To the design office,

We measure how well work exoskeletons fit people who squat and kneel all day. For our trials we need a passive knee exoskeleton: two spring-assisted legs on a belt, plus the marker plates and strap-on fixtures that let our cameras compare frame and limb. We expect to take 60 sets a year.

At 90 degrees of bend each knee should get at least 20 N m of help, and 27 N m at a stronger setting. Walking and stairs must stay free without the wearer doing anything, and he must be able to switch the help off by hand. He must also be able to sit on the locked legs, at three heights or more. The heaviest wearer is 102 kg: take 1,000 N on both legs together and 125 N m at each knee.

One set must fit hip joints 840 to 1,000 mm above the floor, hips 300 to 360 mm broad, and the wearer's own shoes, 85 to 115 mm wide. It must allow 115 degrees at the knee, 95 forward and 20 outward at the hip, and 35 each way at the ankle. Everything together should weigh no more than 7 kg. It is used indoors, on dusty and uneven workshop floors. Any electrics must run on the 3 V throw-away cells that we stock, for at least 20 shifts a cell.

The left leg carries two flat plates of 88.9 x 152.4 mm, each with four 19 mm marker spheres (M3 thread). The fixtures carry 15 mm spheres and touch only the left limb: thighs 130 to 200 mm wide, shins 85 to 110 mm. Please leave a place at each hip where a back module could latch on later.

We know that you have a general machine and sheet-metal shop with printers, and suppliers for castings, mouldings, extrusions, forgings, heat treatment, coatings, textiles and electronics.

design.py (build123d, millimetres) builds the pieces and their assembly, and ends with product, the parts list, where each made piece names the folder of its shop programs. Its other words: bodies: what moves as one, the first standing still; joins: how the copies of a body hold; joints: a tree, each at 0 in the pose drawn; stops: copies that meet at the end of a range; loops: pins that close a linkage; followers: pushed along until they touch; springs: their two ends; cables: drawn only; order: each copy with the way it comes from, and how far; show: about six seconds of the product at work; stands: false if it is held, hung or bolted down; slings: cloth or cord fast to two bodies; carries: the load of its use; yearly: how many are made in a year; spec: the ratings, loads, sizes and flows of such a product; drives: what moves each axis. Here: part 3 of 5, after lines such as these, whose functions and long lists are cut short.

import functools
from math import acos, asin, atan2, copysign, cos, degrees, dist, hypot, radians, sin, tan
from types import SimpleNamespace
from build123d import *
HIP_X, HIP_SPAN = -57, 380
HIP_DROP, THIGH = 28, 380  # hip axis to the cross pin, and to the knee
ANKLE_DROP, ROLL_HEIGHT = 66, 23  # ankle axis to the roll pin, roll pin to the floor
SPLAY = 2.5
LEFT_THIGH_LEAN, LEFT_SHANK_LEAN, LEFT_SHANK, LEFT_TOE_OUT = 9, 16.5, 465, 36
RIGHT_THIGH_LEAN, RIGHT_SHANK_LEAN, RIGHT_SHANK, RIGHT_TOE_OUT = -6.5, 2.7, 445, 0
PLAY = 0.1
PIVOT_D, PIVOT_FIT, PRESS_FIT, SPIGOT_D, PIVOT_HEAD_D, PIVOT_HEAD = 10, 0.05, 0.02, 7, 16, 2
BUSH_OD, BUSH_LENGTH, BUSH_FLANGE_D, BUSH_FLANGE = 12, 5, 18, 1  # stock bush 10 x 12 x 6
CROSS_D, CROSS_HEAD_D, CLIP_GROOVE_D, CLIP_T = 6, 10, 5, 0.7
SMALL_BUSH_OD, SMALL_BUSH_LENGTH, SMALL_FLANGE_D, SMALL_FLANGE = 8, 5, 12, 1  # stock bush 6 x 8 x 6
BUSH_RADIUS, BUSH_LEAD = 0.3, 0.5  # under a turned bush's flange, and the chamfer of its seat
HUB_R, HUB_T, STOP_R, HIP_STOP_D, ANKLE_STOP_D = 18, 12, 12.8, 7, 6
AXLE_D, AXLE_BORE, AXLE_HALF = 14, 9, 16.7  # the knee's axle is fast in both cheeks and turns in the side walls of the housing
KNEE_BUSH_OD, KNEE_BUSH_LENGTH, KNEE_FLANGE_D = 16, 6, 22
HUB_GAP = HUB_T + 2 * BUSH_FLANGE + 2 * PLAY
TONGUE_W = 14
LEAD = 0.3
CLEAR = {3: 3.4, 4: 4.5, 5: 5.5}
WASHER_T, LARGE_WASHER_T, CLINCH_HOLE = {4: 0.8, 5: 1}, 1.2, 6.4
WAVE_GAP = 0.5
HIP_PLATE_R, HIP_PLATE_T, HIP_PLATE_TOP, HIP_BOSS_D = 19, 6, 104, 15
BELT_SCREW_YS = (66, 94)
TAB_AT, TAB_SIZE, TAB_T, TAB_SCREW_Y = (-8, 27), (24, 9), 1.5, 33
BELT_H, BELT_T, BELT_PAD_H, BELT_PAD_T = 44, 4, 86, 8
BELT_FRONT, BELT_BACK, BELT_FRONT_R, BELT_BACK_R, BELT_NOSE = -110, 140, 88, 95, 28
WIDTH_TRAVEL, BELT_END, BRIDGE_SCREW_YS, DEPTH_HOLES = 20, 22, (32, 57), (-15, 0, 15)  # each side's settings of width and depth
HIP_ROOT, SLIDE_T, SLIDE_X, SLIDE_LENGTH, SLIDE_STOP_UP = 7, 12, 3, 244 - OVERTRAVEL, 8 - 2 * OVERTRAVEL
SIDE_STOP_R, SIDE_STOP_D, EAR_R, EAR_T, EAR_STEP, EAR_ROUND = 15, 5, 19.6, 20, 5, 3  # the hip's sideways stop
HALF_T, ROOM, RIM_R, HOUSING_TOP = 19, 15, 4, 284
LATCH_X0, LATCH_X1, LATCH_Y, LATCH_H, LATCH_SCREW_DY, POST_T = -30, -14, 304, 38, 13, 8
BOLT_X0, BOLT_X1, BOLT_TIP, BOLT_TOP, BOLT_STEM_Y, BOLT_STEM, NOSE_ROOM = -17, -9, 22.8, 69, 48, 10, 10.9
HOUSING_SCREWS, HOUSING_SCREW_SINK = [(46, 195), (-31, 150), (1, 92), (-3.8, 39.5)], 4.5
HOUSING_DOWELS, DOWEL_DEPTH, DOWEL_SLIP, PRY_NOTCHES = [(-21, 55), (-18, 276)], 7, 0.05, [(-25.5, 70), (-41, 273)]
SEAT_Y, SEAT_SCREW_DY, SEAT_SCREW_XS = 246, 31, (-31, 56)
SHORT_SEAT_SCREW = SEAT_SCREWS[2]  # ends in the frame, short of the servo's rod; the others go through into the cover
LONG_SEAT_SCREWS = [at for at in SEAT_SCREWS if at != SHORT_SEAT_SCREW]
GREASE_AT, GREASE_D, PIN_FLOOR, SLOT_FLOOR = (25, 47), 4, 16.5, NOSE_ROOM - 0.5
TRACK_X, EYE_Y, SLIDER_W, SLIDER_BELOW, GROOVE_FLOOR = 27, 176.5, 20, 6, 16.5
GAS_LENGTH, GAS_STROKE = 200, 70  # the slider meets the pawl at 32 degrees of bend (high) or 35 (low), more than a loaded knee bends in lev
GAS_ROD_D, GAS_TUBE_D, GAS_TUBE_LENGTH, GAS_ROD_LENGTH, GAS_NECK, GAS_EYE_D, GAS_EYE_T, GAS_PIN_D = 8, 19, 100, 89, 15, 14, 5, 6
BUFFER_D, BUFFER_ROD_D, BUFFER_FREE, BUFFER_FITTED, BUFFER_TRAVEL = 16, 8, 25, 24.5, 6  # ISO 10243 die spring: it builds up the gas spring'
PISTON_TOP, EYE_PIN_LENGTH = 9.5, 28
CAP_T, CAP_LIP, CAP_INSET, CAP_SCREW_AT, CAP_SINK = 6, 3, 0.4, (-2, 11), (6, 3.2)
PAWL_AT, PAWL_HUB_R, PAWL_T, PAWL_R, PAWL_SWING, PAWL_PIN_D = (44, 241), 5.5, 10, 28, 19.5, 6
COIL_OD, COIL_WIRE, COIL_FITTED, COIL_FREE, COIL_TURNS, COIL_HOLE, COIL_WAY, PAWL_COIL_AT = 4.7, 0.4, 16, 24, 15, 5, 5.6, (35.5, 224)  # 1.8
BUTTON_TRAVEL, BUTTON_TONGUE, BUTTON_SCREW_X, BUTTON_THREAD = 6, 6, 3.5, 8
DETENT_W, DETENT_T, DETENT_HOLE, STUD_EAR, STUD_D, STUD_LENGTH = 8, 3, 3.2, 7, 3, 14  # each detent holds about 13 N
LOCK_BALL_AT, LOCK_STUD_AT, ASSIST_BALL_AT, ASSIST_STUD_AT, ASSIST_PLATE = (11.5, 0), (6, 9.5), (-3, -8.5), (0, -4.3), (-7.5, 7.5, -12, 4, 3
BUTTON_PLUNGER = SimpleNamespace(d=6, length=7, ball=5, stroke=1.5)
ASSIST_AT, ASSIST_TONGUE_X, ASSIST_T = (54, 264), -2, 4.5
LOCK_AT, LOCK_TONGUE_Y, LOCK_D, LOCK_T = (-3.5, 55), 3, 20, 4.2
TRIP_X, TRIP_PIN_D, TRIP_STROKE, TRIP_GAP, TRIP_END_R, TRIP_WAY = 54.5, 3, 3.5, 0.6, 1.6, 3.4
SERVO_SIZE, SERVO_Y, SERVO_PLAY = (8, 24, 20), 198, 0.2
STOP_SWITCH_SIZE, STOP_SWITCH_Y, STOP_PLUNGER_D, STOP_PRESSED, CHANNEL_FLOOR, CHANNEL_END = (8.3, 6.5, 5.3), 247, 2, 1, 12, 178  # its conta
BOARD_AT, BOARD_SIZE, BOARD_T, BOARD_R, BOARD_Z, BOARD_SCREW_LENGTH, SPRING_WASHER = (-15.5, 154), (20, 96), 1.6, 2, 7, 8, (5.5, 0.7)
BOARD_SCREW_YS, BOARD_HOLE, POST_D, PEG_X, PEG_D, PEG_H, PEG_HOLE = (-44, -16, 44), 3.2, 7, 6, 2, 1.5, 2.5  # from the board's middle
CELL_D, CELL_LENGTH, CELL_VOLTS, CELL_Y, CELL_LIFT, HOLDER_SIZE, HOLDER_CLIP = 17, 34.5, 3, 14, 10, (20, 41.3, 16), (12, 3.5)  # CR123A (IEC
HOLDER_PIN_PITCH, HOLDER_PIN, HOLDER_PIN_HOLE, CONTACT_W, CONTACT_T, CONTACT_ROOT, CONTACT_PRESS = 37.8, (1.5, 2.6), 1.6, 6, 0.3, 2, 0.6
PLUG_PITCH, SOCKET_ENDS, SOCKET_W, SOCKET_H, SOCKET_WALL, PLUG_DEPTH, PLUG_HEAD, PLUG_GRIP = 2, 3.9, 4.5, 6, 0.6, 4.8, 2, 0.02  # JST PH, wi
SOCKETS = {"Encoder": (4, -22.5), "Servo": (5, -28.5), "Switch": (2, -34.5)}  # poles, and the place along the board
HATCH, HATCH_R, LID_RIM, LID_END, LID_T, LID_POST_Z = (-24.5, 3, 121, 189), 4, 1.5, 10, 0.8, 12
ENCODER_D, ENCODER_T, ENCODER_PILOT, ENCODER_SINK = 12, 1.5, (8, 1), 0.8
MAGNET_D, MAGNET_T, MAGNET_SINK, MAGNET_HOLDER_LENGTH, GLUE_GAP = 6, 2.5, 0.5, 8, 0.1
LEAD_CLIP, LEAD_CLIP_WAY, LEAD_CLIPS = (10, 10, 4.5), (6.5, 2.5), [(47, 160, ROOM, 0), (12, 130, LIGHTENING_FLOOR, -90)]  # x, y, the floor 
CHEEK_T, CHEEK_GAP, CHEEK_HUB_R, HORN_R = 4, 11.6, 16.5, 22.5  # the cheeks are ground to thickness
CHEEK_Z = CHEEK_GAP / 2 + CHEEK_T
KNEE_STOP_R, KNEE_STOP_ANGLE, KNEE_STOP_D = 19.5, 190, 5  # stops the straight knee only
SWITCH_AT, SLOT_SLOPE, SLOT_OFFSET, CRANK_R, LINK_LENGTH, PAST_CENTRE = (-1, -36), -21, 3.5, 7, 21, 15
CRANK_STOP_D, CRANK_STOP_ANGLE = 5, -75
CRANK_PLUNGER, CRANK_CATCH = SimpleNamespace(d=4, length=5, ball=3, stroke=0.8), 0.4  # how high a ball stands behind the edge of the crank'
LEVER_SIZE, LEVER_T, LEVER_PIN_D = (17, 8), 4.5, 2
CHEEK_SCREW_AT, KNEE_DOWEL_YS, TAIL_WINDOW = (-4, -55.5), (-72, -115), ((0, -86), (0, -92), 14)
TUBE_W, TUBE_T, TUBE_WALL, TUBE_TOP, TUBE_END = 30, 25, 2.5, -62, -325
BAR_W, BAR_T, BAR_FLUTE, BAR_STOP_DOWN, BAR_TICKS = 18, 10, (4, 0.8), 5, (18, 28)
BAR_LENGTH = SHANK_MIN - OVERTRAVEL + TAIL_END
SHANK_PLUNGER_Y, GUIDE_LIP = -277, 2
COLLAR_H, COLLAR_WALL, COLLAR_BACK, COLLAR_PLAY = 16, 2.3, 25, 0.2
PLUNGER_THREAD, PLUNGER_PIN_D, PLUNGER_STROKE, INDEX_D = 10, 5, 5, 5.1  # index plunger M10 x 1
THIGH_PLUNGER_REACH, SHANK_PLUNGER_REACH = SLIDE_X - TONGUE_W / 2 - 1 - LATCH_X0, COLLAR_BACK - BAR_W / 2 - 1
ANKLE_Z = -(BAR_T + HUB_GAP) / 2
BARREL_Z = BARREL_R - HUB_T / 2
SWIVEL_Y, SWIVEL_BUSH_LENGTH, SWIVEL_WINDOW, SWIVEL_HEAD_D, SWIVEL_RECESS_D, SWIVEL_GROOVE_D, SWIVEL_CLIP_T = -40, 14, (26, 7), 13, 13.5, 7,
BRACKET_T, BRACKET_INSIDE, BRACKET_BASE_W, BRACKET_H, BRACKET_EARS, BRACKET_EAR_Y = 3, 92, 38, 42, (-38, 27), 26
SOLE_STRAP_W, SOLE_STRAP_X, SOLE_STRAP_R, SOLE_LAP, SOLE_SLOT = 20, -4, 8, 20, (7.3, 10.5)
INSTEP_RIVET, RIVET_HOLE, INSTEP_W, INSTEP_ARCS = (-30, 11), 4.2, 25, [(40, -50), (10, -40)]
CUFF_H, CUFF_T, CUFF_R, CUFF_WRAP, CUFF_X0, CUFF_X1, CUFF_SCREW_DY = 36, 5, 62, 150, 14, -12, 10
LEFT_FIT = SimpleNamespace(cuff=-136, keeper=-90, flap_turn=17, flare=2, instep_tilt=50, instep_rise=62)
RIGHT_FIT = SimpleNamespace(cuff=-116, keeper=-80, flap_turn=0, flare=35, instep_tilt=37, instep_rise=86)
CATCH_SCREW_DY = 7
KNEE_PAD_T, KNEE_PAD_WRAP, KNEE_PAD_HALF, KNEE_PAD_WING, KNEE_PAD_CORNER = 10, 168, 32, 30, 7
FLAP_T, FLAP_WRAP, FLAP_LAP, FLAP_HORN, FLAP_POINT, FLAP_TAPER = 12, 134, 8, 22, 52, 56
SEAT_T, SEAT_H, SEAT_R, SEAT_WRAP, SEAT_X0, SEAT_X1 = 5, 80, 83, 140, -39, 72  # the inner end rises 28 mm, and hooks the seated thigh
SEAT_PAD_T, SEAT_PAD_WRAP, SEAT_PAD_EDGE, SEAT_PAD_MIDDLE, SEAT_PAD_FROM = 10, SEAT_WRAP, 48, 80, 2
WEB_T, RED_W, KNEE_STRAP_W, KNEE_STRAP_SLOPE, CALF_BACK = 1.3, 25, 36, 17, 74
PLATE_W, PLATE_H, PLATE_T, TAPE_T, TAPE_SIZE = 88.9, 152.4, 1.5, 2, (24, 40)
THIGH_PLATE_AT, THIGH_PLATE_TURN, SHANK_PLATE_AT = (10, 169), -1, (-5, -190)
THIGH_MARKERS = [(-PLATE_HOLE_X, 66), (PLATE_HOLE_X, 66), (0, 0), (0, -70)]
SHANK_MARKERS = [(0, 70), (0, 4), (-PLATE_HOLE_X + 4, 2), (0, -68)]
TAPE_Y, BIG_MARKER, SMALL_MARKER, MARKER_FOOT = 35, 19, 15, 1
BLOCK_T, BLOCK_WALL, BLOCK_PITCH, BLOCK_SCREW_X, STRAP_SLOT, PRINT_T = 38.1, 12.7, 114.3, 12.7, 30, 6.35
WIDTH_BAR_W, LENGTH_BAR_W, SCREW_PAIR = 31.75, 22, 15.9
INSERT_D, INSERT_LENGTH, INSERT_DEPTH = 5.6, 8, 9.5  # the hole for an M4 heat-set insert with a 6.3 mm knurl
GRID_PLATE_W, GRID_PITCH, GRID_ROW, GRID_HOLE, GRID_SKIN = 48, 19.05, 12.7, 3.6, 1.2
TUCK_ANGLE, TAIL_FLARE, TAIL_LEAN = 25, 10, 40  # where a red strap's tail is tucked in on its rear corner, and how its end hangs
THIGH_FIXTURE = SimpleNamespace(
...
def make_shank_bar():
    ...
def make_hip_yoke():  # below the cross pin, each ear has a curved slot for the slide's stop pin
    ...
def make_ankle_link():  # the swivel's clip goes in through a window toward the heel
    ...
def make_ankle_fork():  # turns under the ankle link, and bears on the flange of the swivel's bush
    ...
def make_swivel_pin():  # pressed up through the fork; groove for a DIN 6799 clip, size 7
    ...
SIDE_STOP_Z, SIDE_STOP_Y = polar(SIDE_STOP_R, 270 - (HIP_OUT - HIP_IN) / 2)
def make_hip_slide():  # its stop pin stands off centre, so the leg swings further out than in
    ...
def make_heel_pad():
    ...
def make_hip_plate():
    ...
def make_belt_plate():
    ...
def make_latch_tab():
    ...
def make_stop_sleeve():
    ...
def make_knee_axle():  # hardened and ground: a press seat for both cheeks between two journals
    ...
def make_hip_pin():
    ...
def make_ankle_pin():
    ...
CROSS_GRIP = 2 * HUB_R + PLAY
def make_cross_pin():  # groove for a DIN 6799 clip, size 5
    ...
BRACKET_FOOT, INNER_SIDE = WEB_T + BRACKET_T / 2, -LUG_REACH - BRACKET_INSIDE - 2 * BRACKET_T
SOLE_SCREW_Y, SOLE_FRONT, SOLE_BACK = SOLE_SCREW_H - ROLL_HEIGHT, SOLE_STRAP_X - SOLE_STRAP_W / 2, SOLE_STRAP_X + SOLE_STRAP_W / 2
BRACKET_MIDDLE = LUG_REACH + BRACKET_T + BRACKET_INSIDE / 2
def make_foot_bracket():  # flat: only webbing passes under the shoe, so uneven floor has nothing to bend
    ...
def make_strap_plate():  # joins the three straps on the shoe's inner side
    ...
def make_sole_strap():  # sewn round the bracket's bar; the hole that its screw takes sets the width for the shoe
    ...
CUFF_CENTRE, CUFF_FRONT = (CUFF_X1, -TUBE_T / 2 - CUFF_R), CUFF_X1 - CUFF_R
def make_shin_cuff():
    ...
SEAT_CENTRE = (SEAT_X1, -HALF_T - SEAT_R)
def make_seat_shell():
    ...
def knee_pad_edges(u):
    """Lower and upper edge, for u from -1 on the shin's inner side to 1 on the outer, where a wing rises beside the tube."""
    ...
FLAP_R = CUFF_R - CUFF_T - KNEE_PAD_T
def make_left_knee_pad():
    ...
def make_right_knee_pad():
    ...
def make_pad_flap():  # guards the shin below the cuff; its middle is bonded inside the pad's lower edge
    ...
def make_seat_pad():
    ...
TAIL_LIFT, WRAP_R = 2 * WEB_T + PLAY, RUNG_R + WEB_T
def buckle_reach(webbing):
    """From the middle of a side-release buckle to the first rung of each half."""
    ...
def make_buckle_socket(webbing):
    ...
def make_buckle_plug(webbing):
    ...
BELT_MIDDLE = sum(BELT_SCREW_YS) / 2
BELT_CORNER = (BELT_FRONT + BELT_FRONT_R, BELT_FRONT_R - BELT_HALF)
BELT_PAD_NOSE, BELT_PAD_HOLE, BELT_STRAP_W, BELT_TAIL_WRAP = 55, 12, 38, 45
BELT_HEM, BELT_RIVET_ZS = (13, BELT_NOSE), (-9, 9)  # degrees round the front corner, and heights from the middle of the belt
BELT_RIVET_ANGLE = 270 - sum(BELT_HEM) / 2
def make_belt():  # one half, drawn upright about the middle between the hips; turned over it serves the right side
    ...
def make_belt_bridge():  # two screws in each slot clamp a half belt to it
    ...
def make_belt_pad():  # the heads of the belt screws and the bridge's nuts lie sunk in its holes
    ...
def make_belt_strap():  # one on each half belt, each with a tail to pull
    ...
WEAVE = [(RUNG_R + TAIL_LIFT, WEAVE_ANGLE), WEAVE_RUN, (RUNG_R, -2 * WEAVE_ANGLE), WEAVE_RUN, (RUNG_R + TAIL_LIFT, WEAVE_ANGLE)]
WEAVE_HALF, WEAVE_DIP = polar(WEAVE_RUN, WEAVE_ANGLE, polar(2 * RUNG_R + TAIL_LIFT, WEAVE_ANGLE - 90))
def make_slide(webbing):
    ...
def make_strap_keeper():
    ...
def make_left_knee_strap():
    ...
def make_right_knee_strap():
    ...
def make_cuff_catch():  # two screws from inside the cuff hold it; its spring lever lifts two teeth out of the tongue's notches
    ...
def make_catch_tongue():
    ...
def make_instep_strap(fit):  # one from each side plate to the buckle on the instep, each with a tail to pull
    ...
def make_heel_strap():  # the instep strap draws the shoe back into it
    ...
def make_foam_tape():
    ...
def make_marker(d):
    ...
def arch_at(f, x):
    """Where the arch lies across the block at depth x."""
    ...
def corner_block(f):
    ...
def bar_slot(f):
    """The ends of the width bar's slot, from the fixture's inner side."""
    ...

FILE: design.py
def width_bar(f):
    """X = 0 is the face on the blocks; Y = 0 lies on the fixture's inner side."""
    near, far = bar_slot(f)
    face = Plane(origin=(0, 0, 0), x_dir=(0, 1, 0), z_dir=(-1, 0, 0))
    with BuildPart() as bar:
        layer(oblong(-f.inset - f.bar, -f.inset, -WIDTH_BAR_W / 2, WIDTH_BAR_W / 2, 2.5), 0, PRINT_T, plane=face)
        fillet(bar.faces().sort_by(Axis.X)[0].edges(), 1.5)
        layer(slot((-far, 0), (-near, 0), CLEAR[4]), 0, PRINT_T, Mode.SUBTRACT, face)
        for y in (f.hole, f.hole + SCREW_PAIR):
            drill((0, -y, 0), CLEAR[4], PRINT_T, (-1, 0, 0))
        for y in set(f.bar_markers):
            drill((0, -y, 0), CLEAR[3], PRINT_T, (-1, 0, 0), 1.7)
    return bar.part


def length_bar(f):
    face = Plane(origin=(0, 0, 0), x_dir=(0, 0, 1), z_dir=(0, -1, 0))
    with BuildPart() as bar:
        layer(slot((-BLOCK_PITCH / 2 - 4, 0), (BLOCK_PITCH / 2 + 4, 0), LENGTH_BAR_W), 0, PRINT_T, plane=face)
        fillet(bar.faces().sort_by(Axis.Y)[0].edges(), 1.5)
        for k in (-1, 1):
            drill((0, 0, k * BLOCK_PITCH / 2), CLEAR[4], PRINT_T, (0, -1, 0))
        for z in f.side_markers:
            drill((0, 0, z), CLEAR[3], PRINT_T, (0, -1, 0))
    return bar.part


def grid_place(column, row):
    return BLOCK_SCREW_X + (row - 2) * GRID_ROW, (3 - column) * GRID_PITCH


GRID = [(column - row % 2 / 2, row) for row in range(3) for column in range(7)]
GRID_SCREWS = [(0, 2), (6, 2)]


def grid_plate(through):
    """Three staggered rows of places for markers; those that don't go through are closed by a skin on the limb's side."""
    face = Plane(origin=(0, 0, 0), x_dir=(1, 0, 0), z_dir=(0, 1, 0))
    with BuildPart() as plate:
        layer(oblong(-GRID_PLATE_W / 2, GRID_PLATE_W / 2, -PLATE_H / 2, PLATE_H / 2, 2.5), 0, PRINT_T, plane=face)
        fillet(plate.faces().sort_by(Axis.Y)[-1].edges(), 1.5)
        for place in GRID:
            x, z = grid_place(*place)
            drill((x, PRINT_T, z), CLEAR[4] if place in GRID_SCREWS else GRID_HOLE, PRINT_T if place in GRID_SCREWS + through else PRINT_T - GRID_SKIN, (0, -1, 0))
    return plate.part


def make_perforated_plate():
    return grid_plate(GRID)


def make_thigh_inner_plate():
    return grid_plate(THIGH_FIXTURE.grid_markers)


def make_thigh_block():
    return corner_block(THIGH_FIXTURE)


def make_shin_block():
    return corner_block(SHIN_FIXTURE)


def make_thigh_width_bar():
    return width_bar(THIGH_FIXTURE)


def make_shin_width_bar():
    return width_bar(SHIN_FIXTURE)


def make_thigh_length_bar():
    return length_bar(THIGH_FIXTURE)


def make_shin_length_bar():
    return length_bar(SHIN_FIXTURE)


WEB_PITCH, LOOP_NECK, SEWN_LAP = WEB_T + PLAY, 9, 15
TUCK = [RED_W, (2, -40), 3, (3.7, 220), RED_W + 7]  # up the outside of the strap, over its edge and down behind it


def strap_tilt(f, k):
    """A limb strap lies square to the limb, tilted about the blocks' slots."""
    foot = f.depth - f.foot_bar
    return Pos(foot, 0, 0) * Rot(0, -f.slopes[k], 0) * Pos(-foot, 0, 0)


def strap_moves(f, k):
    """From the inner block round the back of the limb to the outer block."""
    side, inner, outer = f.backs[k] - f.depth - LOOP_NECK, f.corners[k], f.corners[0]
    return [side - inner, (inner, -90), f.width - WEB_PITCH - inner - outer, (outer, -90), side - outer]


def strap_loops(f):
    """Webbing round the foot of each block: sewn shut at the outer one, free to run at the inner one."""
    foot = f.depth - f.foot_bar
    bar = [(foot, 0), (f.depth, 0), (f.depth, arch_at(f, f.depth)), (foot, arch_at(f, foot))]
    grown = [(foot - WEB_T, -WEB_T, WEB_T), (2 * f.depth, -WEB_T, 0), (2 * f.depth, WEB_PITCH, 0), (f.depth + WEB_T, WEB_PITCH, 1),
             (f.depth + WEB_T, bar[2][1] + WEB_T, WEB_T), (foot - WEB_T, bar[3][1] + 1.5 * WEB_T, WEB_T)]
    with BuildPart() as loops:
        with BuildSketch():
            for side, y in ((1, 0), (-1, f.width)):
                add(outline([(x, y + side * v, r) for x, v, r in grown]))
                add(outline([(x, y + side * v) for x, v in bar]), mode=Mode.SUBTRACT)
            add(oblong(foot, 2 * f.depth, f.width - PLAY, f.width), mode=Mode.SUBTRACT)
        extrude(amount=BLOCK_T, both=True)
    return loops.part


def loose_end(length):
    """Hangs from the origin, and twists a quarter turn as it swings out."""
    with BuildPart() as end:
        for t in (0, 0.25, 0.5, 0.75, 1):
            with BuildSketch(Plane(Pos(TAIL_FLARE * t * t, 0, -length * t) * Rot(0, 0, TUCK_ANGLE * t) * Rot(0, -TAIL_LEAN * t, 0) * Rot(0, 0, -90 * t))):
                Rectangle(WEB_T, RED_W)
        loft()
    return end.part


def limb_strap(f, k):
    """From the outer block round the limb, through the buckle, round the inner block's foot and back through the buckle; the spare length lies back along it, tucked in."""
    start, r, moves = f.depth + LOOP_NECK, f.corners[0], strap_moves(f, k)
    beside, half = moves[f.buckle_run] / 2 - WEAVE_HALF, degrees(RED_W / 2 / r)
    moves[f.buckle_run:f.buckle_run + 1] = [beside, *WEAVE, beside]
    spare = [(move[0] - copysign(WEB_PITCH, move[1]), move[1]) if isinstance(move, tuple) else move for move in [*moves[:-2], (r, half - TUCK_ANGLE)]]
    corner = Pos(f.backs[k] - r, r) * Rot(0, 0, -TUCK_ANGLE)
    with BuildPart() as strap:
        add(strap_tilt(f, k).inverse() * strap_loops(f))
        layer(oblong(0, start, -10, f.width + 10), -RED_W / 2, RED_W / 2, Mode.INTERSECT)
        for section in (strip((start, f.width - WEB_PITCH), 0, moves, WEB_T), strip((start, f.width), 0, spare, WEB_T), oblong(start, start + min(SEWN_LAP, moves[-1]), 0, WEB_PITCH)):
            layer(section, -RED_W / 2, RED_W / 2)
        revolve(corner * Rot(0, 0, -half) * Plane.XZ.location * strip((r + TAIL_LIFT, -RED_W / 2), 90, TUCK, WEB_T), Axis(corner.position, UP), 2 * half)
        if f.tails[k]:
            add(corner * Pos(r - WEB_T, 0, -RED_W / 2 - 2 * PLAY) * loose_end(f.tails[k]))
    return strap.part


def buckle_place(f, k):
    """On the inner side of the thigh, clear of the calf, and at the back of the shin."""
    middle = strap_moves(f, k)[f.buckle_run] / 2
    return strap_frame(f, k) * (Pos(f.backs[k], f.corners[0] + middle) * Rot(0, 0, -90) if f.buckle_run else Pos(f.depth + LOOP_NECK + middle, f.width - WEB_PITCH))


# ================================================================ bought parts
def make_screw(head, d, length):
    tip = [(0, -length), (0.39 * d, -length), (d / 2, 0.12 * d - length)]
    if head == "cap":
        r, top = {3: 2.75, 4: 3.5}[d], d
        crown = [(d / 2, 0), (r, 0), (r, 0.9 * d), (r - 0.1 * d, d)]
    elif head == "button":
        r, top = 0.95 * d, 0.55 * d
        crown = [(d / 2, 0), (r, 0), (r, 0.15 * top), (0.91 * r, 0.4 * top), (0.68 * r, 0.76 * top), (0.41 * r, top)]
    elif head == "sunk":
        top, crown = 0, [(d / 2, -0.62 * d), (1.12 * d, 0)]
    else:
        top, crown = 0, [(d / 2, 0)]
    with BuildPart() as screw:
        add(lathe(*tip, *crown, (0, top)))
        with BuildSketch(Plane.XY.offset(top)):
            RegularPolygon({"cap": 0.4, "set": 0.25}.get(head, 0.31) * d, 6, major_radius=False)
        extrude(amount=-0.35 * d, mode=Mode.SUBTRACT)
    return screw.part


def make_board_screw():  # its spring washer is captive, and drawn flat
    d, thick = SPRING_WASHER
    with BuildPart() as screw:
        Cylinder(d / 2, thick, align=ON_BASE)
        with Locations((0, 0, thick)):
            add(make_screw("cap", 3, BOARD_SCREW_LENGTH))
    return screw.part


def make_ring(bore, outside, height, z=0):
    return lathe((bore / 2, z), (outside / 2, z), (outside / 2, z + height), (bore / 2, z + height))


def make_dowel(d, length):
    return lathe((0, 0), (0.4 * d, 0), (d / 2, 0.1 * d), (d / 2, length - 0.1 * d), (0.4 * d, length), (0, length))


def make_bush(bore, outside, length, flange_d, flange):
    with BuildPart() as bush:
        with BuildSketch(Plane.XZ):
            add(outline([(bore / 2, -length), (outside / 2 - LEAD, -length), (outside / 2, LEAD - length), (outside / 2, 0, BUSH_RADIUS), (flange_d / 2, 0), (flange_d / 2, flange), (bore / 2, flange)]))
        revolve(axis=Axis.Z)
    return bush.part


def make_clip(groove, outside, thickness):
    with BuildPart() as clip:
        add(make_ring(groove, outside, thickness))
        layer(outline([(0, -0.4 * groove), (outside, -0.6 * groove), (outside, 0.6 * groove), (0, 0.4 * groove)]), 0, thickness, Mode.SUBTRACT)
    return clip.part


def make_clinch_nut():
    return lathe((2.5, -0.9), (CLINCH_HOLE / 2, -0.9), (CLINCH_HOLE / 2, 0), (4.35, 0), (4.35, 2), (2.5, 2))


RIVET_GRIP, BELT_GRIP = BRACKET_T + 2 * WEB_T, BELT_T + 2 * WEB_T + PLAY


def make_rivet(grip):
    dome = [(3.5, 0), (3, 1.3), (1.8, 2.1), (0, 2.4)]
    return lathe(*((r, -grip - z) for r, z in reversed(dome)), (2, -grip), (2, 0), *dome)


def make_ball(plunger):
    with BuildPart() as ball:
        Sphere(plunger.ball / 2)
    return ball.part


def make_ball_case(plunger):
    """The case of a ball plunger, with its mouth on Z = 0; the rolled lip keeps the ball in."""
    r, bore, lip, end = plunger.d / 2, (plunger.ball + PLAY) / 2, (plunger.stroke * (plunger.ball - plunger.stroke)) ** 0.5, -plunger.length
    return lathe((0, end), (r - LEAD, end), (r, end + 0.6), (r, 0), (lip, 0), (bore, -LEAD), (bore, end + 0.8), (0, end + 0.8))


def make_plunger_body(reach):
    with BuildPart() as body:
        add(lathe((0, -reach), (PLUNGER_THREAD / 2 - 0.5, -reach), (PLUNGER_THREAD / 2, 0.5 - reach), (PLUNGER_THREAD / 2, 0), (0, 0)))
        with BuildSketch():
            RegularPolygon(6, 6, major_radius=False)
        extrude(amount=5)
        drill((0, 0, 5), PLUNGER_PIN_D + PLAY, reach + 5)
    return body.part


def make_plunger_pin(reach):
    tip, r = -reach - PLUNGER_STROKE, PLUNGER_PIN_D / 2
    return lathe((0, tip), (r - 0.5, tip), (r, tip + 0.5), (r, 5), (5.5, 5), (5.5, 10), (8, 13), (8, 16), (6.5, 18), (0, 18))


def make_case(size, rod_d):  # of the servo or the stop switch, with its rod or plunger along +Y
    with BuildPart() as case:
        layer(case_outline(size), -size[2] / 2, size[2] / 2)
        chamfer(case.edges().filter_by(Plane.XY), 0.5)
        drill((0, size[1] / 2, 0), rod_d + PLAY, size[1] - 2, (0, -1, 0))
    return case.part


def make_servo_rod():
    return make_dowel(TRIP_PIN_D, TRIP_TIP_Y - SERVO_Y)


def make_stop_plunger():  # the edge of the assist plate holds it in while the assist is on
    r, length = STOP_PLUNGER_D / 2, ASSIST.at[1] + ASSIST_PLATE[2] - STOP_SWITCH_Y
    with BuildPart() as plunger:
        with BuildSketch(Plane.XZ):
            add(outline([(0, 0), (r, 0), (r, length, r), (0, length)]))
        revolve(axis=Axis.Z)
    return plunger.part


def make_cell():
    r, half = CELL_D / 2, CELL_LENGTH / 2
    return lathe((0, -half), (r - 0.5, -half), (r, 0.5 - half), (r, half - 1.5), (r - 0.5, half - 1), (3.2, half - 1), (3.2, half), (0, half))


def make_cell_holder():  # two clips reach over the cell
    (wide, long, high), (clip_length, over_axis), end = HOLDER_SIZE, HOLDER_CLIP, (HOLDER_PIN_PITCH + CONTACT_T) / 2
    with BuildPart() as holder:
        Box(wide, long, high, align=ON_BASE)
        layer(oblong(-wide, wide, -end, end), CELL_LIFT / 2, high, Mode.SUBTRACT)
        Box(wide, clip_length, CELL_LIFT + over_axis, align=ON_BASE)
        drill((0, -end, CELL_LIFT), CELL_D + 4 * PLAY, 2 * end, (0, 1, 0))
        with Locations(*[(0, k * HOLDER_PIN_PITCH / 2) for k in (-1, 1)]):
            Box(HOLDER_PIN[0], CONTACT_T, CONTACT_ROOT, align=ON_BASE, mode=Mode.SUBTRACT)
    return holder.part


def make_cell_contact():  # a leaf spring on a solder pin, drawn free
    back, crown, (pin_w, pin_length) = (HOLDER_PIN_PITCH - CONTACT_T) / 2, CELL_LENGTH / 2 - CONTACT_PRESS, HOLDER_PIN
    face = [(CONTACT_ROOT, back), (CELL_LIFT, crown), (HOLDER_SIZE[2] - 2, back - 1)]
    with BuildPart() as contact:
        layer(outline(face + [(z, y + CONTACT_T) for z, y in reversed(face)]), -CONTACT_W / 2, CONTACT_W / 2, plane=SIDE_VIEW)
        layer(oblong(-pin_w / 2, pin_w / 2, back, back + CONTACT_T), -pin_length, CONTACT_ROOT)
    return contact.part


def socket_outline(poles, wall=0.0):
    x, y = ((poles - 1) * PLUG_PITCH + SOCKET_ENDS) / 2 - wall, SOCKET_W / 2 - wall
    return oblong(-x, x, -y, y)


def plug_nose(poles, mode, grip=0.0):
    """What a plug has in its socket; a rib keys it."""
    for face in (socket_outline(poles, SOCKET_WALL - grip), oblong(-PLUG_PITCH / 2, PLUG_PITCH / 2, 0, SOCKET_W / 2)):
        layer(face, SOCKET_H - PLUG_DEPTH, SOCKET_H, mode)


def make_socket(poles):
    with BuildPart() as socket:
        layer(socket_outline(poles), 0, SOCKET_H)
        plug_nose(poles, Mode.SUBTRACT)
    return socket.part


def make_plug(poles):
    with BuildPart() as plug:
        layer(socket_outline(poles), SOCKET_H, SOCKET_H + PLUG_HEAD)
        plug_nose(poles, Mode.ADD, PLUG_GRIP)
        chamfer(plug.faces().sort_by(Axis.Z)[0].edges(), LEAD)
    return plug.part


def make_knee_encoder():
    r, depth = ENCODER_PILOT[0] / 2, ENCODER_PILOT[1]
    return lathe((0, -depth), (r - LEAD, -depth), (r, LEAD - depth), (r, 0), (ENCODER_D / 2, 0), (ENCODER_D / 2, ENCODER_T), (0, ENCODER_T))


def make_knee_magnet():
    with BuildPart() as magnet:
        Cylinder(MAGNET_D / 2, MAGNET_T, align=ON_BASE)
        chamfer(magnet.edges().filter_by(GeomType.CIRCLE), 0.2)
    return magnet.part


def make_lead_clip():  # the leads run along Y, and go in through its slit
    (wide, high), middle = LEAD_CLIP_WAY, LEAD_CLIP[2] / 2
    with BuildPart() as clip:
        Box(*LEAD_CLIP, align=ON_BASE)
        for face in (oblong(-wide / 2, wide / 2, middle - high / 2, middle + high / 2, 1), oblong(-0.5, 0.5, middle, 2 * middle)):
            layer(face, -LEAD_CLIP[1], LEAD_CLIP[1], Mode.SUBTRACT, TOP_VIEW)
    return clip.part


# ================================================================ frames of the links
UPRIGHT = Rot(90, 0, 0)


def leg_frames(name, s, hip_z, thigh_lean, shank_lean, shank, toe_out, fit):
    """s is 1 for the left leg and -1 for the right."""
    g = SimpleNamespace(name=name, s=s, thigh_lean=thigh_lean, shank_lean=shank_lean, bend=shank_lean - thigh_lean, length=shank, fit=fit)
    g.hip = Pos(HIP_X, HIP_SPAN * (1 - s) / 2, hip_z) * UPRIGHT
    g.yoke = g.hip * Rot(0, 0, thigh_lean)
    g.slide = g.yoke * Pos(0, -HIP_DROP) * Rot(-s * SPLAY, 0, 0)
    g.thigh = g.slide * Pos(-SLIDE_X, HIP_DROP - THIGH)
    g.shank = g.thigh * Rot(0, 0, g.bend)
    g.bar = g.shank * Pos(0, -shank)
    up = (g.bar.inverse() * Pos(g.bar.position + Vector(UP))).position  # ankle and roll stand so that the shoe is level
    g.roll = s * degrees(asin(up.Z / cos(radians(toe_out))))
    g.ankle_lean = degrees(atan2(up.X, up.Y) - atan2(sin(radians(g.roll)) * sin(radians(toe_out)), cos(radians(g.roll))))
    g.ankle = g.bar * Pos(0, 0, s * ANKLE_Z) * Rot(0, 0, -g.ankle_lean)
    g.fork = g.ankle * Pos(0, -ANKLE_DROP, s * BARREL_Z) * Rot(0, s * toe_out, 0)
    g.foot = g.fork * Rot(s * g.roll, 0, 0)
    low, g.slack = turned(LOW_AT, g.bend), -slider_rise(LOW_AT, g.bend)
    lean = degrees(asin((low[0] - TRACK_X) / GAS_LENGTH))
    g.slider = g.thigh * Pos(TRACK_X, EYE_Y - g.slack)
    g.tube, g.rod = g.slider * Rot(0, 0, lean), g.thigh * Pos(*low) * Rot(0, 0, lean)
    g.crank = g.shank * Pos(*SWITCH_AT) * Rot(0, 0, LOW_ANGLE)
    g.link = g.shank * Pos(*CRANK_PIN_AT) * Rot(0, 0, LOW_ANGLE - 180)
    return g


HIP_Z = ROLL_HEIGHT - leg_frames("left", 1, 0, LEFT_THIGH_LEAN, LEFT_SHANK_LEAN, LEFT_SHANK, LEFT_TOE_OUT, LEFT_FIT).foot.position.Z
LEFT = leg_frames("left", 1, HIP_Z, LEFT_THIGH_LEAN, LEFT_SHANK_LEAN, LEFT_SHANK, LEFT_TOE_OUT, LEFT_FIT)
RIGHT = leg_frames("right", -1, HIP_Z, RIGHT_THIGH_LEAN, RIGHT_SHANK_LEAN, RIGHT_SHANK, RIGHT_TOE_OUT, RIGHT_FIT)
LEGS = (LEFT, RIGHT)
WAIST = Pos(HIP_X, HIP_SPAN / 2, HIP_Z)


def on(g, frame, x=0.0, y=0.0, z=0.0, way=1):
    """A round or fore-and-aft symmetric piece, z outboard, its axis outboard (way 1) or inboard (-1)."""
    return frame * Pos(x, y, g.s * z) * Rot(0, 0 if g.s * way > 0 else 180, 0)


def over(g, frame, x=0.0, y=0.0, z=0.0):
    """A piece that is turned upside down for the right leg."""
    return frame * Pos(x, y, g.s * z) * Rot(0 if g.s > 0 else 180, 0, 0)


def flat(g, frame, x, y, z0, z1):
    """A flat piece that lies between z0 and z1 outboard."""
    return frame * Pos(x, y, min(g.s * z0, g.s * z1))


def crosswise(g, frame, x, y, z=0.0, way=1):
    """A round piece with its axis toward the back (way 1) or the front (-1)."""
    return frame * Pos(x, y, g.s * z) * Rot(0, 90 * way, 0)


def facing(frame, at, way):
    return frame * Plane(origin=at, z_dir=way).location


def upward(g, frame, y, z=0.0, way=1):
    """A round piece with its axis up the limb (way 1) or down (-1), and its X outboard."""
    return frame * Plane(origin=(0, y, g.s * z), x_dir=(0, 0, g.s), z_dir=(0, way, 0)).location


def on_board(g, y=0.0, height=0.0):
    """On the board's face toward the hatch, with its axis inboard."""
    return on(g, g.thigh, BOARD_AT[0], BOARD_AT[1] + y, BOARD_Z - BOARD_T - height, -1)


def half_belt(g):
    return over(g, WAIST * Pos(0, 0, BELT_MIDDLE))


def round_cuff(g, angle):
    """On the outside of the cuff: X along the knee strap, Y outward."""
    return over(g, g.shank, 0, g.fit.cuff) * TOP_VIEW.location * Pos(*polar(CUFF_R, angle, CUFF_CENTRE)) * Rot(0, 0, angle - 90)


def in_cuff(g):
    """In the middle of the cuff, X forward."""
    return g.shank * Pos(CUFF_CENTRE[0], g.fit.cuff, g.s * CUFF_CENTRE[1]) * Rot(0, 180, 0)


def across_foot(g, rivet, tilt):
    return g.foot * Pos(*rivet, -g.s * BRACKET_MIDDLE) * Rot(0, 0, tilt) * Rot(0, 90 * g.s, 0)


def instep_sides(g):
    """The outer, then the inner side of the instep strap."""
    return [across_foot(g, INSTEP_RIVET, g.fit.instep_tilt) * Rot(0, turn, 0) for turn in (0, 180)]


def block_places(f):
    """Outer blocks first, then inner; upper before lower."""
    return [arch_frame(f, k) * Pos(0, y, 0) * Rot(turn, 0, 0) for y, turn in ((0, 0), (f.width, 180)) for k in (0, 1)]


def arch_frame(f, k):
    """The upper or the lower pair of blocks with its bar; it is tipped on its two side screws to lie on the limb."""
    return f.pose * Pos(BLOCK_SCREW_X, 0, (1 - 2 * k) * BLOCK_PITCH / 2) * Rot(0, -f.tips[k], 0) * Pos(-BLOCK_SCREW_X, 0, 0)


def strap_frame(f, k):
    return arch_frame(f, k) * strap_tilt(f, k)


# ================================================================ the wearer, on whom the fixtures are strapped
def limb_form(rows, s):
    with BuildPart() as form:
        for y, front, back, inner, outer in rows:
            with BuildSketch(TOP_VIEW.offset(-y)):
                with Locations(((front + back) / 2, s * (inner + outer) / 2)):
                    RectangleRounded(back - front, outer - inner, 0.48 * min(back - front, outer - inner))
        loft()
    return form.part

def strapped(form, frame, f):
    """The limb as a fixture's blocks and straps press into it."""
    with BuildPart() as limb:
        add(form)
        for k in (0, 1):
            place = frame.inverse() * arch_frame(f, k)
            with BuildPart(mode=Mode.PRIVATE) as band:
                inner = f.width - WEB_PITCH
                layer(oblong(f.depth - 6, 400, -150, 350), -RED_W / 2 - PLAY, RED_W / 2 + PLAY)
                layer(outline([(0, 0), (f.backs[k], 0, f.corners[0]), (f.backs[k], inner, f.corners[k]), (0, inner)]), -RED_W, RED_W, Mode.SUBTRACT)
            with BuildPart(mode=Mode.PRIVATE) as arch:
                layer(oblong(-60, f.depth + WEB_T, -60, f.width + 60), -BLOCK_T / 2 - PLAY, BLOCK_T / 2 + PLAY)
                layer(oblong(BLOCK_WALL, 400, f.reach - f.arch, f.width - f.reach + f.arch, f.arch), -BLOCK_T, BLOCK_T, Mode.SUBTRACT)
            add(place * strap_tilt(f, k) * band.part, mode=Mode.SUBTRACT)
            add(place * arch.part, mode=Mode.SUBTRACT)
    return limb.part


def padded(rows, g):
    """The shin as the knee pad presses into it, with its trouser hem."""
    with BuildPart() as limb:
        add(limb_form(rows, g.s))
        pad = hoop((CUFF_CENTRE[0], g.s * CUFF_CENTRE[1]), FLAP_R, CUFF_R / 2, 180 - KNEE_PAD_WRAP / 2, 180 + KNEE_PAD_WRAP / 2)
        layer(pad, -g.fit.cuff - knee_pad_edges(1)[1], KNEE_PAD_HALF - g.fit.cuff, Mode.SUBTRACT, TOP_VIEW)
        layer(outline([(x, y - g.length) for x, y in HEM_FRONT]), -200, 200, Mode.SUBTRACT)
    return limb.part


def make_wearer_left_thigh():
    return strapped(limb_form(LEFT_THIGH_FORM, 1), LEFT.thigh, THIGH_FIXTURE)


def make_wearer_left_shin():
    return strapped(padded(LEFT_SHIN_FORM, LEFT), LEFT.shank, SHIN_FIXTURE)


def make_wearer_right_thigh():
    return limb_form(RIGHT_THIGH_FORM, -1)


def make_wearer_right_shin():
    return padded(RIGHT_SHIN_FORM, RIGHT)


def make_wearer_shoe(rows):
    with BuildPart() as shoe:
        for x, width, sole, top in rows:
            with BuildSketch(Plane.YZ.offset(x)):
                r = 0.46 * min(width, top - sole)
                add(outline([(-width / 2, sole, 3), (width / 2, sole, 3), (0.94 * width / 2, top, r), (-0.94 * width / 2, top, r)]))
        loft()
        layer(oblong(-100, 100, -100, 100), -20, 0, Mode.SUBTRACT)
        layer(oblong(SOLE_FRONT, SOLE_BACK, -100, 100), 0, WEB_T, Mode.SUBTRACT)  # where the sole gives over the webbing
    return shoe.part


def make_wearer_hips():
    with BuildPart() as hips:
        for z, front, back, half in PELVIS_FORM:
            with BuildSketch(Plane.XY.offset(z)):
                with Locations(((front + back) / 2, 0)):
                    RectangleRounded(back - front, 2 * half, 0.46 * (back - front))
        loft()
    return hips.part


def shoe_place(g):
    return g.foot * Pos(0, -ROLL_HEIGHT, -g.s * BRACKET_MIDDLE) * UPRIGHT.inverse()


THIGH_PLATE = LEFT.thigh * Pos(*THIGH_PLATE_AT, HALF_T + TAPE_T) * Rot(0, 0, THIGH_PLATE_TURN)
SHANK_PLATE = LEFT.shank * Pos(*SHANK_PLATE_AT, TUBE_T / 2 + TAPE_T)
FIXTURES = (THIGH_FIXTURE, SHIN_FIXTURE)
PLATE_SPOTS = [plate * Pos(*at) for plate, markers in ((THIGH_PLATE, THIGH_MARKERS), (SHANK_PLATE, SHANK_MARKERS)) for at in markers]
BAR_SPOTS = [facing(arch_frame(f, k), (0, f.width - f.bar_markers[k], 0), (-1, 0, 0)) for f in FIXTURES for k in (0, 1)]
SIDE_SPOTS = [facing(f.pose, (BLOCK_SCREW_X, 0, z), (0, -1, 0)) for f in FIXTURES for z in f.side_markers]
GRID_SPOTS = [facing(f.pose, (grid_place(*at)[0], f.width, grid_place(*at)[1]), (0, 1, 0)) for f in FIXTURES for at in f.grid_markers]
BLOCK_SIDES = [facing(place, (BLOCK_SCREW_X, 0, 0), (0, -1, 0)) for f in FIXTURES for place in block_places(f)]
BLOCK_TOPS = [facing(place, (0, f.hole + j * SCREW_PAIR, 0), (-1, 0, 0)) for f in FIXTURES for place in block_places(f) for j in (0, 1)]
BEHIND = Rot(180, 0, 0)

if __name__ == "__main__":
    bush, small_bush = make_bush(PIVOT_D, BUSH_OD, BUSH_LENGTH, BUSH_FLANGE_D, BUSH_FLANGE), make_bush(CROSS_D, SMALL_BUSH_OD, SMALL_BUSH_LENGTH, SMALL_FLANGE_D, SMALL_FLANGE)
    belt_plate, hip_plate, latch_tab, stop_sleeve, hip_pin = make_belt_plate(), make_hip_plate(), make_latch_tab(), make_stop_sleeve(), make_hip_pin()
    yoke, hip_slide, cross_pin, clip, latch_block = make_hip_yoke(), make_hip_slide(), make_cross_pin(), make_clip(CLIP_GROOVE_D, 11, CLIP_T), make_latch_block()
    slider, pawl, bolt, detent_plate, return_spring = make_slider(), make_pawl(), make_lock_bolt(), make_detent_plate(), make_return_spring()
    assist_button, lock_button, gas_tube, gas_rod = make_assist_button(), make_lock_button(), make_gas_spring_tube(), make_gas_spring_rod()
    cheek, knee_block, crank, lever, link = make_knee_cheek(), make_knee_block(), make_torque_crank(), make_torque_lever(), make_torque_link()
    guide, bar, ankle_pin, ankle_link, bracket = make_shank_guide(), make_shank_bar(), make_ankle_pin(), make_ankle_link(), make_foot_bracket()
    cuff, pad_flap, seat_shell, seat_pad, keeper, rivet = make_shin_cuff(), make_pad_flap(), make_seat_shell(), make_seat_pad(), make_strap_keeper(), make_rivet(RIVET_GRIP)
    thigh_block, shin_block, thigh_width_bar, shin_width_bar = make_thigh_block(), make_shin_block(), make_thigh_width_bar(), make_shin_width_bar()
    big_marker, small_marker, tape, catch = make_marker(BIG_MARKER), make_marker(SMALL_MARKER), make_foam_tape(), make_cuff_catch()
    slider_cap, piston, strap_plate, sole_strap = make_slider_cap(), make_buffer_piston(), make_strap_plate(), make_sole_strap()
    knee_axle, knee_bush = make_knee_axle(), make_bush(AXLE_D, KNEE_BUSH_OD, KNEE_BUSH_LENGTH, KNEE_FLANGE_D, BUSH_FLANGE)
    belt_rivet, catch_tongue, strap_slide, clinch_nut = make_rivet(BELT_GRIP), make_catch_tongue(), make_slide(KNEE_STRAP_W), make_clinch_nut()
    ball, ball_case, crank_ball, crank_ball_case = make_ball(BUTTON_PLUNGER), make_ball_case(BUTTON_PLUNGER), make_ball(CRANK_PLUNGER), make_ball_case(CRANK_PLUNGER)
    spring_pin, collar, heel_pad, inner_cheek, inner_crank = make_spring_pin(), make_plunger_collar(), make_heel_pad(), make_inner_knee_cheek(), make_inner_torque_crank()
    ankle_fork, swivel_pin, swivel_clip = make_ankle_fork(), make_swivel_pin(), make_clip(SWIVEL_GROOVE_D, 14, SWIVEL_CLIP_T)
    swivel_bush, insert = make_bush(PIVOT_D, BUSH_OD, SWIVEL_BUSH_LENGTH, BUSH_FLANGE_D, BUSH_FLANGE), make_ring(4, INSERT_D, INSERT_LENGTH, -INSERT_LENGTH)
    belt, belt_pad, belt_strap, heel_strap = make_belt(), make_belt_pad(), make_belt_strap(), make_heel_strap()
    left_instep_strap, right_instep_strap, assist_plate = make_instep_strap(LEFT_FIT), make_instep_strap(RIGHT_FIT), make_assist_plate()
    servo_case, servo_rod, switch_case, switch_plunger = make_case(SERVO_SIZE, TRIP_PIN_D), make_servo_rod(), make_case(STOP_SWITCH_SIZE, STOP_PLUNGER_D), make_stop_plunger()
    board, board_screw, holder, contact, cell, lid, lead_clip = make_control_board(), make_board_screw(), make_cell_holder(), make_cell_contact(), make_cell(), make_battery_lid(), make_lead_clip()
    encoder, magnet, magnet_holder, socket, plug = make_knee_encoder(), make_knee_magnet(), make_magnet_holder(), functools.cache(make_socket), functools.cache(make_plug)
    instep_socket, instep_plug, buckle = make_buckle_socket(INSTEP_W), make_buckle_plug(INSTEP_W), make_slide(RED_W)
    screw, dowel, ring = functools.cache(make_screw), functools.cache(make_dowel), functools.cache(make_ring)
    plunger_body, plunger_pin = functools.cache(make_plunger_body), functools.cache(make_plunger_pin)
    hip_face, belt_face = HUB_GAP / 2 + HIP_PLATE_T, -HUB_GAP / 2 - HIP_PLATE_T - BELT_T
    pivot_ends = [on(g, g.hip, z=hip_face) for g in LEGS]
    forks = [(g, frame, y) for g in LEGS for frame, y in ((g.yoke, -HIP_DROP), (g.fork, 0))]
    buttons = [(g, button) for g in LEGS for button in BUTTONS]
    belt_buckle, instep_buckle = Pos(BELT_FRONT, -buckle_reach(BELT_STRAP_W)) * Rot(0, 0, 90), Pos(-buckle_reach(INSTEP_W), 0)
    bridge_spots = [facing(half_belt(g), (BELT_BACK, -y, 0), (1, 0, 0)) for g in LEGS for y in BRIDGE_SCREW_YS]
    catch_spots = [crosswise(g, g.shank, CUFF_FRONT + CUFF_T + 2 * PLAY, g.fit.cuff + k * CATCH_SCREW_DY, CUFF_CENTRE[1]) for g in LEGS for k in (-1, 1)]
    sole_spots = [on(g, g.foot, SOLE_STRAP_X, SOLE_SCREW_Y, INNER_SIDE - WEB_T, -1) for g in LEGS]
    assembly = Compound(children=[
        *[half_belt(g) * belt for g in LEGS],  # Belt
        WAIST * Pos(BELT_BACK, 0, BELT_MIDDLE) * Plane.YZ.location * make_belt_bridge(),  # Belt bridge-1
        *[spot * BEHIND * Pos(0, 0, BELT_T) * clinch_nut for spot in bridge_spots],  # Bridge nut
        *[spot * Pos(0, 0, BELT_T) * ring(5.3, 10, WASHER_T[5]) for spot in bridge_spots],  # Bridge washer
        *[spot * Pos(0, 0, BELT_T + WASHER_T[5]) * screw("button", 5, 12) for spot in bridge_spots],  # Bridge screw
        *[half_belt(g) * belt_pad for g in LEGS],  # Belt pad
        *[half_belt(g) * belt_strap for g in LEGS],  # Belt strap
        half_belt(LEFT) * belt_buckle * make_buckle_socket(BELT_STRAP_W),  # Belt buckle-1
        half_belt(RIGHT) * belt_buckle * make_buckle_plug(BELT_STRAP_W),  # Belt buckle plug-1
        *[facing(half_belt(g), (*polar(BELT_FRONT_R + 2 * WEB_T, BELT_RIVET_ANGLE, BELT_CORNER), z), (*polar(1, BELT_RIVET_ANGLE), 0)) * belt_rivet for g in LEGS for z in BELT_RIVET_ZS],  # Belt rivet
        *[on(g, g.hip) * belt_plate for g in LEGS],  # Belt plate
        *[flat(g, g.hip, 0, 0, HUB_GAP / 2, hip_face) * hip_plate for g in LEGS],  # Hip plate
        *[on(g, g.hip, 0, y, belt_face, -1) * screw("button", 5, 30) for g in LEGS for y in BELT_SCREW_YS],  # Belt screw
        *[on(g, g.hip, *TAB_AT, hip_face) * latch_tab for g in LEGS],  # Latch tab
        *[on(g, g.hip, TAB_AT[0], TAB_SCREW_Y, hip_face + TAB_T) * screw("button", 3, 6) for g in LEGS],  # Tab screw
        *[on(g, g.hip, 0, STOP_R, -HUB_GAP / 2) * stop_sleeve for g in LEGS],  # Stop sleeve
        *[on(g, g.hip, 0, STOP_R, hip_face) * screw("button", 4, 25) for g in LEGS],  # Stop screw
        *[on(g, g.hip, z=-hip_face) * hip_pin for g in LEGS],  # Hip pin
        *[end * ring(4.3, 9, WASHER_T[4]) for end in pivot_ends],  # Pivot washer
        *[end * Pos(0, 0, WASHER_T[4]) * screw("button", 4, 10) for end in pivot_ends],  # Pivot screw
        *[g.yoke * yoke for g in LEGS],  # Hip yoke
        *[on(g, frame, z=k * z, way=k) * bush for g in LEGS for frame, z in ((g.yoke, HUB_T / 2), (g.ankle, HUB_T / 2)) for k in (1, -1)],  # Pivot bush
        *[crosswise(g, frame, -HUB_R, y) * cross_pin for g, frame, y in forks],  # Cross pin
        *[crosswise(g, frame, CROSS_GRIP - HUB_R, y) * Rot(0, 0, -90) * clip for g, frame, y in forks],  # Cross pin clip
        *[crosswise(g, frame, k * TONGUE_W / 2, 0, way=k) * small_bush for g in LEGS for frame in (g.slide, g.foot) for k in (1, -1)],  # Cross bush
        *[on(g, g.slide) * hip_slide for g in LEGS],  # Hip slide
        *[crosswise(g, g.slide, -16, SIDE_STOP_Y, SIDE_STOP_Z) * dowel(SIDE_STOP_D, 32) for g in LEGS],  # Side stop
        *[on(g, frame, 0, y, -9) * dowel(4, 18) for g in LEGS for frame, y in ((g.slide, SLIDE_STOP_UP - SLIDE_LENGTH), (g.bar, BAR_LENGTH - BAR_STOP_DOWN))],  # Slide stop
        LEFT.thigh * make_left_thigh_frame(),  # Left thigh frame-1
        LEFT.thigh * make_left_thigh_cover(),  # Left thigh cover-1
        RIGHT.thigh * make_right_thigh_frame(),  # Right thigh frame-1
        RIGHT.thigh * make_right_thigh_cover(),  # Right thigh cover-1
        *[on(g, g.thigh, *at, -6) * dowel(4, 12) for g in LEGS for at in HOUSING_DOWELS],  # Housing dowel
        *[on(g, g.thigh, *at, HOUSING_SCREW_SINK - HALF_T, -1) * screw("cap", 4, 25) for g in LEGS for at in HOUSING_SCREWS],  # Housing screw
        *[on(g, g.thigh, *GREASE_AT, HALF_T) * screw("set", GREASE_D, 4) for g in LEGS],  # Grease plug
        *[over(g, g.thigh, LATCH_X, LATCH_Y) * latch_block for g in LEGS],  # Latch block
        *[on(g, g.thigh, *at, HALF_T - LATCH_SINK) * screw("cap", 4, 35) for g in LEGS for at in LATCH_SCREWS],  # Latch screw
        *[crosswise(g, g.thigh, LATCH_X0, LATCH_Y, way=-1) * plunger_body(THIGH_PLUNGER_REACH) for g in LEGS],  # Thigh plunger body
        *[crosswise(g, g.thigh, LATCH_X0, LATCH_Y, way=-1) * plunger_pin(THIGH_PLUNGER_REACH) for g in LEGS],  # Thigh plunger pin
        *[over(g, g.thigh, 0, SEAT_Y) * seat_shell for g in LEGS],  # Seat shell
        *[over(g, g.thigh, SEAT_CENTRE[0], SEAT_Y, SEAT_CENTRE[1]) * Rot(0, SEAT_PAD_FROM + SEAT_PAD_WRAP / 2 - 90, 0) * seat_pad for g in LEGS],  # Seat pad
        *[on(g, g.thigh, *at, -HALF_T - SEAT_T, -1) * screw("button", 5, 35) for g in LEGS for at in LONG_SEAT_SCREWS],  # Seat screw
        *[on(g, g.thigh, *SHORT_SEAT_SCREW, -HALF_T - SEAT_T, -1) * screw("button", 5, 16) for g in LEGS],  # Short seat screw
        *[g.slider * slider for g in LEGS],  # Slider
        *[g.slider * slider_cap for g in LEGS],  # Slider cap
        *[facing(g.slider, (CAP_SCREW_AT[0], CAP_Y + CAP_T - CAP_SINK[1], k * CAP_SCREW_AT[1]), (0, 1, 0)) * screw("cap", 3, 12) for g in LEGS for k in (-1, 1)],  # Cap screw
        *[upward(g, g.slider, 0) * piston for g in LEGS],  # Buffer piston
        *[upward(g, g.slider, PISTON_TOP) * ring(BUFFER_ROD_D + 0.3, BUFFER_D - 0.3, BUFFER_FITTED) for g in LEGS],  # Buffer spring
        *[on(g, g.slider, z=-EYE_PIN_LENGTH / 2) * dowel(GAS_PIN_D, EYE_PIN_LENGTH) for g in LEGS],  # Eye pin
        *[on(g, g.thigh, *PAWL_AT, -16) * dowel(PAWL_PIN_D, 32) for g in LEGS],  # Long pin
        *[g.thigh * Pos(*PAWL_AT) * pawl for g in LEGS],  # Pawl
        *[g.thigh * bolt for g in LEGS],  # Lock bolt
        *[facing(g.thigh, at, way) * return_spring for g in LEGS for at, way in (((*PAWL_COIL_AT, 0), (1, 0, 0)), ((BOLT_X, BOLT_COIL_Y, 0), (0, 1, 0)))],  # Return spring
        *[over(g, g.thigh, *ASSIST_AT, BUTTON_Z) * assist_button for g in LEGS],  # Assist button
        *[on(g, g.thigh, *LOCK_AT, BUTTON_Z) * lock_button for g in LEGS],  # Lock button
        *[flat(g, g.thigh, *ASSIST.at, DETENT_Z - DETENT_T, DETENT_Z) * assist_plate for g in LEGS],  # Assist plate
        *[flat(g, g.thigh, *LOCK.at, DETENT_Z - DETENT_T, DETENT_Z) * Rot(0, 0, LOCK.turn) * detent_plate for g in LEGS],  # Detent plate
        *[on(g, g.thigh, *by_button(button, *button.stud), DETENT_Z - PLAY, -1) * dowel(STUD_D, STUD_LENGTH) for g, button in buttons],  # Button stud
        *[on(g, g.thigh, *by_button(button, k * BUTTON_SCREW_X), DETENT_Z - DETENT_T, -1) * screw("button", 3, 10) for g, button in buttons for k in (-1, 1)],  # Button screw
        *[on(g, g.thigh, *by_button(button, *button.ball), NOSE_ROOM, -1) * ball_case for g, button in buttons],  # Detent case
        *[on(g, g.thigh, *by_button(button, *button.ball), BALL_Z) * ball for g, button in buttons],  # Detent ball
        *[on(g, g.shank, *SWITCH_AT, CHEEK_Z) * ring(5.3, 10, WAVE_GAP) for g in LEGS],  # Wave washer
        *[g.tube * gas_tube for g in LEGS],  # Gas spring tube

        *[g.rod * gas_rod for g in LEGS],  # Gas spring rod
        *[g.thigh * Pos(TRIP_X, SERVO_Y) * servo_case for g in LEGS],  # Servo case
        *[upward(g, g.thigh * Pos(TRIP_X, 0), SERVO_Y) * servo_rod for g in LEGS],  # Servo rod
        *[on(g, g.thigh, TRIP_X, STOP_SWITCH_Y, STOP_SWITCH_Z) * switch_case for g in LEGS],  # Stop switch case
        *[upward(g, g.thigh * Pos(TRIP_X, 0), STOP_SWITCH_Y, STOP_SWITCH_Z) * switch_plunger for g in LEGS],  # Stop switch plunger
        *[on(g, g.thigh, *BOARD_AT, BOARD_Z - BOARD_T) * board for g in LEGS],  # Control board
        *[on_board(g, y) * board_screw for g in LEGS for y in BOARD_SCREW_YS],  # Board screw
        *[on_board(g, CELL_Y) * holder for g in LEGS],  # Cell holder
        *[on_board(g, CELL_Y) * Rot(0, 0, turn) * contact for g in LEGS for turn in (0, 180)],  # Cell contact
        *[on_board(g, CELL_Y, CELL_LIFT) * Rot(-90, 0, 0) * cell for g in LEGS],  # Cell
        *[on_board(g, y) * socket(poles) for g in LEGS for poles, y in [SOCKETS["Encoder"]]],  # Encoder socket
        *[on_board(g, y) * plug(poles) for g in LEGS for poles, y in [SOCKETS["Encoder"]]],  # Encoder plug
        *[on_board(g, y) * socket(poles) for g in LEGS for poles, y in [SOCKETS["Servo"]]],  # Servo socket
        *[on_board(g, y) * plug(poles) for g in LEGS for poles, y in [SOCKETS["Servo"]]],  # Servo plug
        *[on_board(g, y) * socket(poles) for g in LEGS for poles, y in [SOCKETS["Switch"]]],  # Switch socket
        *[on_board(g, y) * plug(poles) for g in LEGS for poles, y in [SOCKETS["Switch"]]],  # Switch plug
        *[on(g, g.thigh, x, y, z, -1) * Rot(0, 0, turn) * lead_clip for g in LEGS for x, y, z, turn in LEAD_CLIPS],  # Lead clip
        *[flat(g, g.thigh, 0, 0, -HALF_T, LID_T - HALF_T) * lid for g in LEGS],  # Battery lid
        *[on(g, g.thigh, *at, -HALF_T, -1) * screw("button", 3, 6) for g in LEGS for at in LID_SCREWS],  # Lid screw
        *[on(g, g.thigh, z=ENCODER_SINK - HALF_T, way=-1) * encoder for g in LEGS],  # Knee encoder
        *[on(g, g.shank, z=-AXLE_HALF, way=-1) * magnet_holder for g in LEGS],  # Magnet holder
        *[on(g, g.shank, z=MAGNET_SINK - AXLE_HALF) * magnet for g in LEGS],  # Knee magnet
        *[on(g, g.thigh, z=k * NOSE_ROOM, way=-k) * knee_bush for g in LEGS for k in (1, -1)],  # Knee bush
        *[g.shank * knee_axle for g in LEGS],  # Knee axle
        *[on(g, g.thigh, *KNEE_STOP_AT, -16) * dowel(KNEE_STOP_D, 32) for g in LEGS],  # Knee stop
        *[flat(g, g.shank, 0, 0, CHEEK_GAP / 2, CHEEK_Z) * cheek for g in LEGS],  # Knee cheek
        *[flat(g, g.shank, 0, 0, -CHEEK_GAP / 2, -CHEEK_Z) * inner_cheek for g in LEGS],  # Inner knee cheek
        *[on(g, g.shank, *CRANK_STOP_AT, 0.5 - CHEEK_Z) * ring(3, CRANK_STOP_D, 18) for g in LEGS],  # Crank stop
        *[on(g, g.shank, *at, CRANK_CATCH - CRANK_Z - CRANK_PLUNGER.stroke) * crank_ball_case for g in LEGS for at in CRANK_BALLS],  # Crank detent case
        *[on(g, g.shank, *at, CRANK_BALL_Z) * crank_ball for g in LEGS for at in CRANK_BALLS],  # Crank detent ball
        *[g.shank * knee_block for g in LEGS],  # Knee block
        *[on(g, g.shank, 0, y, -9) * dowel(6, 18) for g in LEGS for y in KNEE_DOWEL_YS],  # Knee dowel
        *[on(g, g.shank, *CHEEK_SCREW_AT, CHEEK_Z) * screw("button", 3, 12) for g in LEGS],  # Cheek screw
        *[over(g, g.crank, z=LEVER_Z) * lever for g in LEGS],  # Torque lever
        *[crosswise(g, g.crank, -4, 0, LEVER_Z + LEVER_T / 2) * ring(1.2, LEVER_PIN_D, 8) for g in LEGS],  # Lever pin
        *[over(g, g.crank, z=CHEEK_GAP / 2) * crank for g in LEGS],  # Torque crank
        *[over(g, g.crank, z=-CRANK_Z) * BEHIND * inner_crank for g in LEGS],  # Inner torque crank
        *[g.link * link for g in LEGS],  # Torque link
        *[g.link * Pos(LINK_LENGTH, 0) * spring_pin for g in LEGS],  # Spring pin
        *[g.link * Pos(LINK_LENGTH, 0, z + 0.025) * Rot(0, 0, 180) * clip for g in LEGS for z in SPRING_PIN_GROOVES],  # Spring pin clip
        LEFT.shank * make_left_shank_tube(),  # Left shank tube-1
        RIGHT.shank * make_right_shank_tube(),  # Right shank tube-1
        *[g.shank * guide for g in LEGS],  # Shank guide
        *[g.shank * Pos(0, SHANK_PLUNGER_Y) * collar for g in LEGS],  # Plunger collar
        *[crosswise(g, g.shank, COLLAR_BACK, SHANK_PLUNGER_Y) * plunger_body(SHANK_PLUNGER_REACH) for g in LEGS],  # Shank plunger body
        *[crosswise(g, g.shank, COLLAR_BACK, SHANK_PLUNGER_Y) * plunger_pin(SHANK_PLUNGER_REACH) for g in LEGS],  # Shank plunger pin
        *[over(g, g.shank, 0, g.fit.cuff) * cuff for g in LEGS],  # Shin cuff
        *[on(g, g.shank, 0, g.fit.cuff + k * CUFF_SCREW_DY, -TUBE_T / 2 - CUFF_T, -1) * screw("button", 5, 20) for g in LEGS for k in (-1, 1)],  # Cuff screw
        in_cuff(LEFT) * make_left_knee_pad(),  # Left knee pad-1
        in_cuff(RIGHT) * make_right_knee_pad(),  # Right knee pad-1
        *[in_cuff(g) * Rot(0, g.s * g.fit.flap_turn, 0) * Pos(FLAP_R, FLAP_LAP / 2 - KNEE_PAD_HALF) * Rot(0, 0, g.fit.flare) * Pos(-FLAP_R, -FLAP_LAP / 2) * pad_flap for g in LEGS],  # Pad flap
        *[g.shank * Pos(0, g.fit.keeper) * keeper for g in LEGS],  # Strap keeper
        LEFT.shank * make_left_knee_strap(),  # Left knee strap-1
        RIGHT.shank * make_right_knee_strap(),  # Right knee strap-1
        *[g.shank * Pos(CUFF_FRONT, g.fit.cuff, g.s * CUFF_CENTRE[1]) * catch for g in LEGS],  # Cuff catch
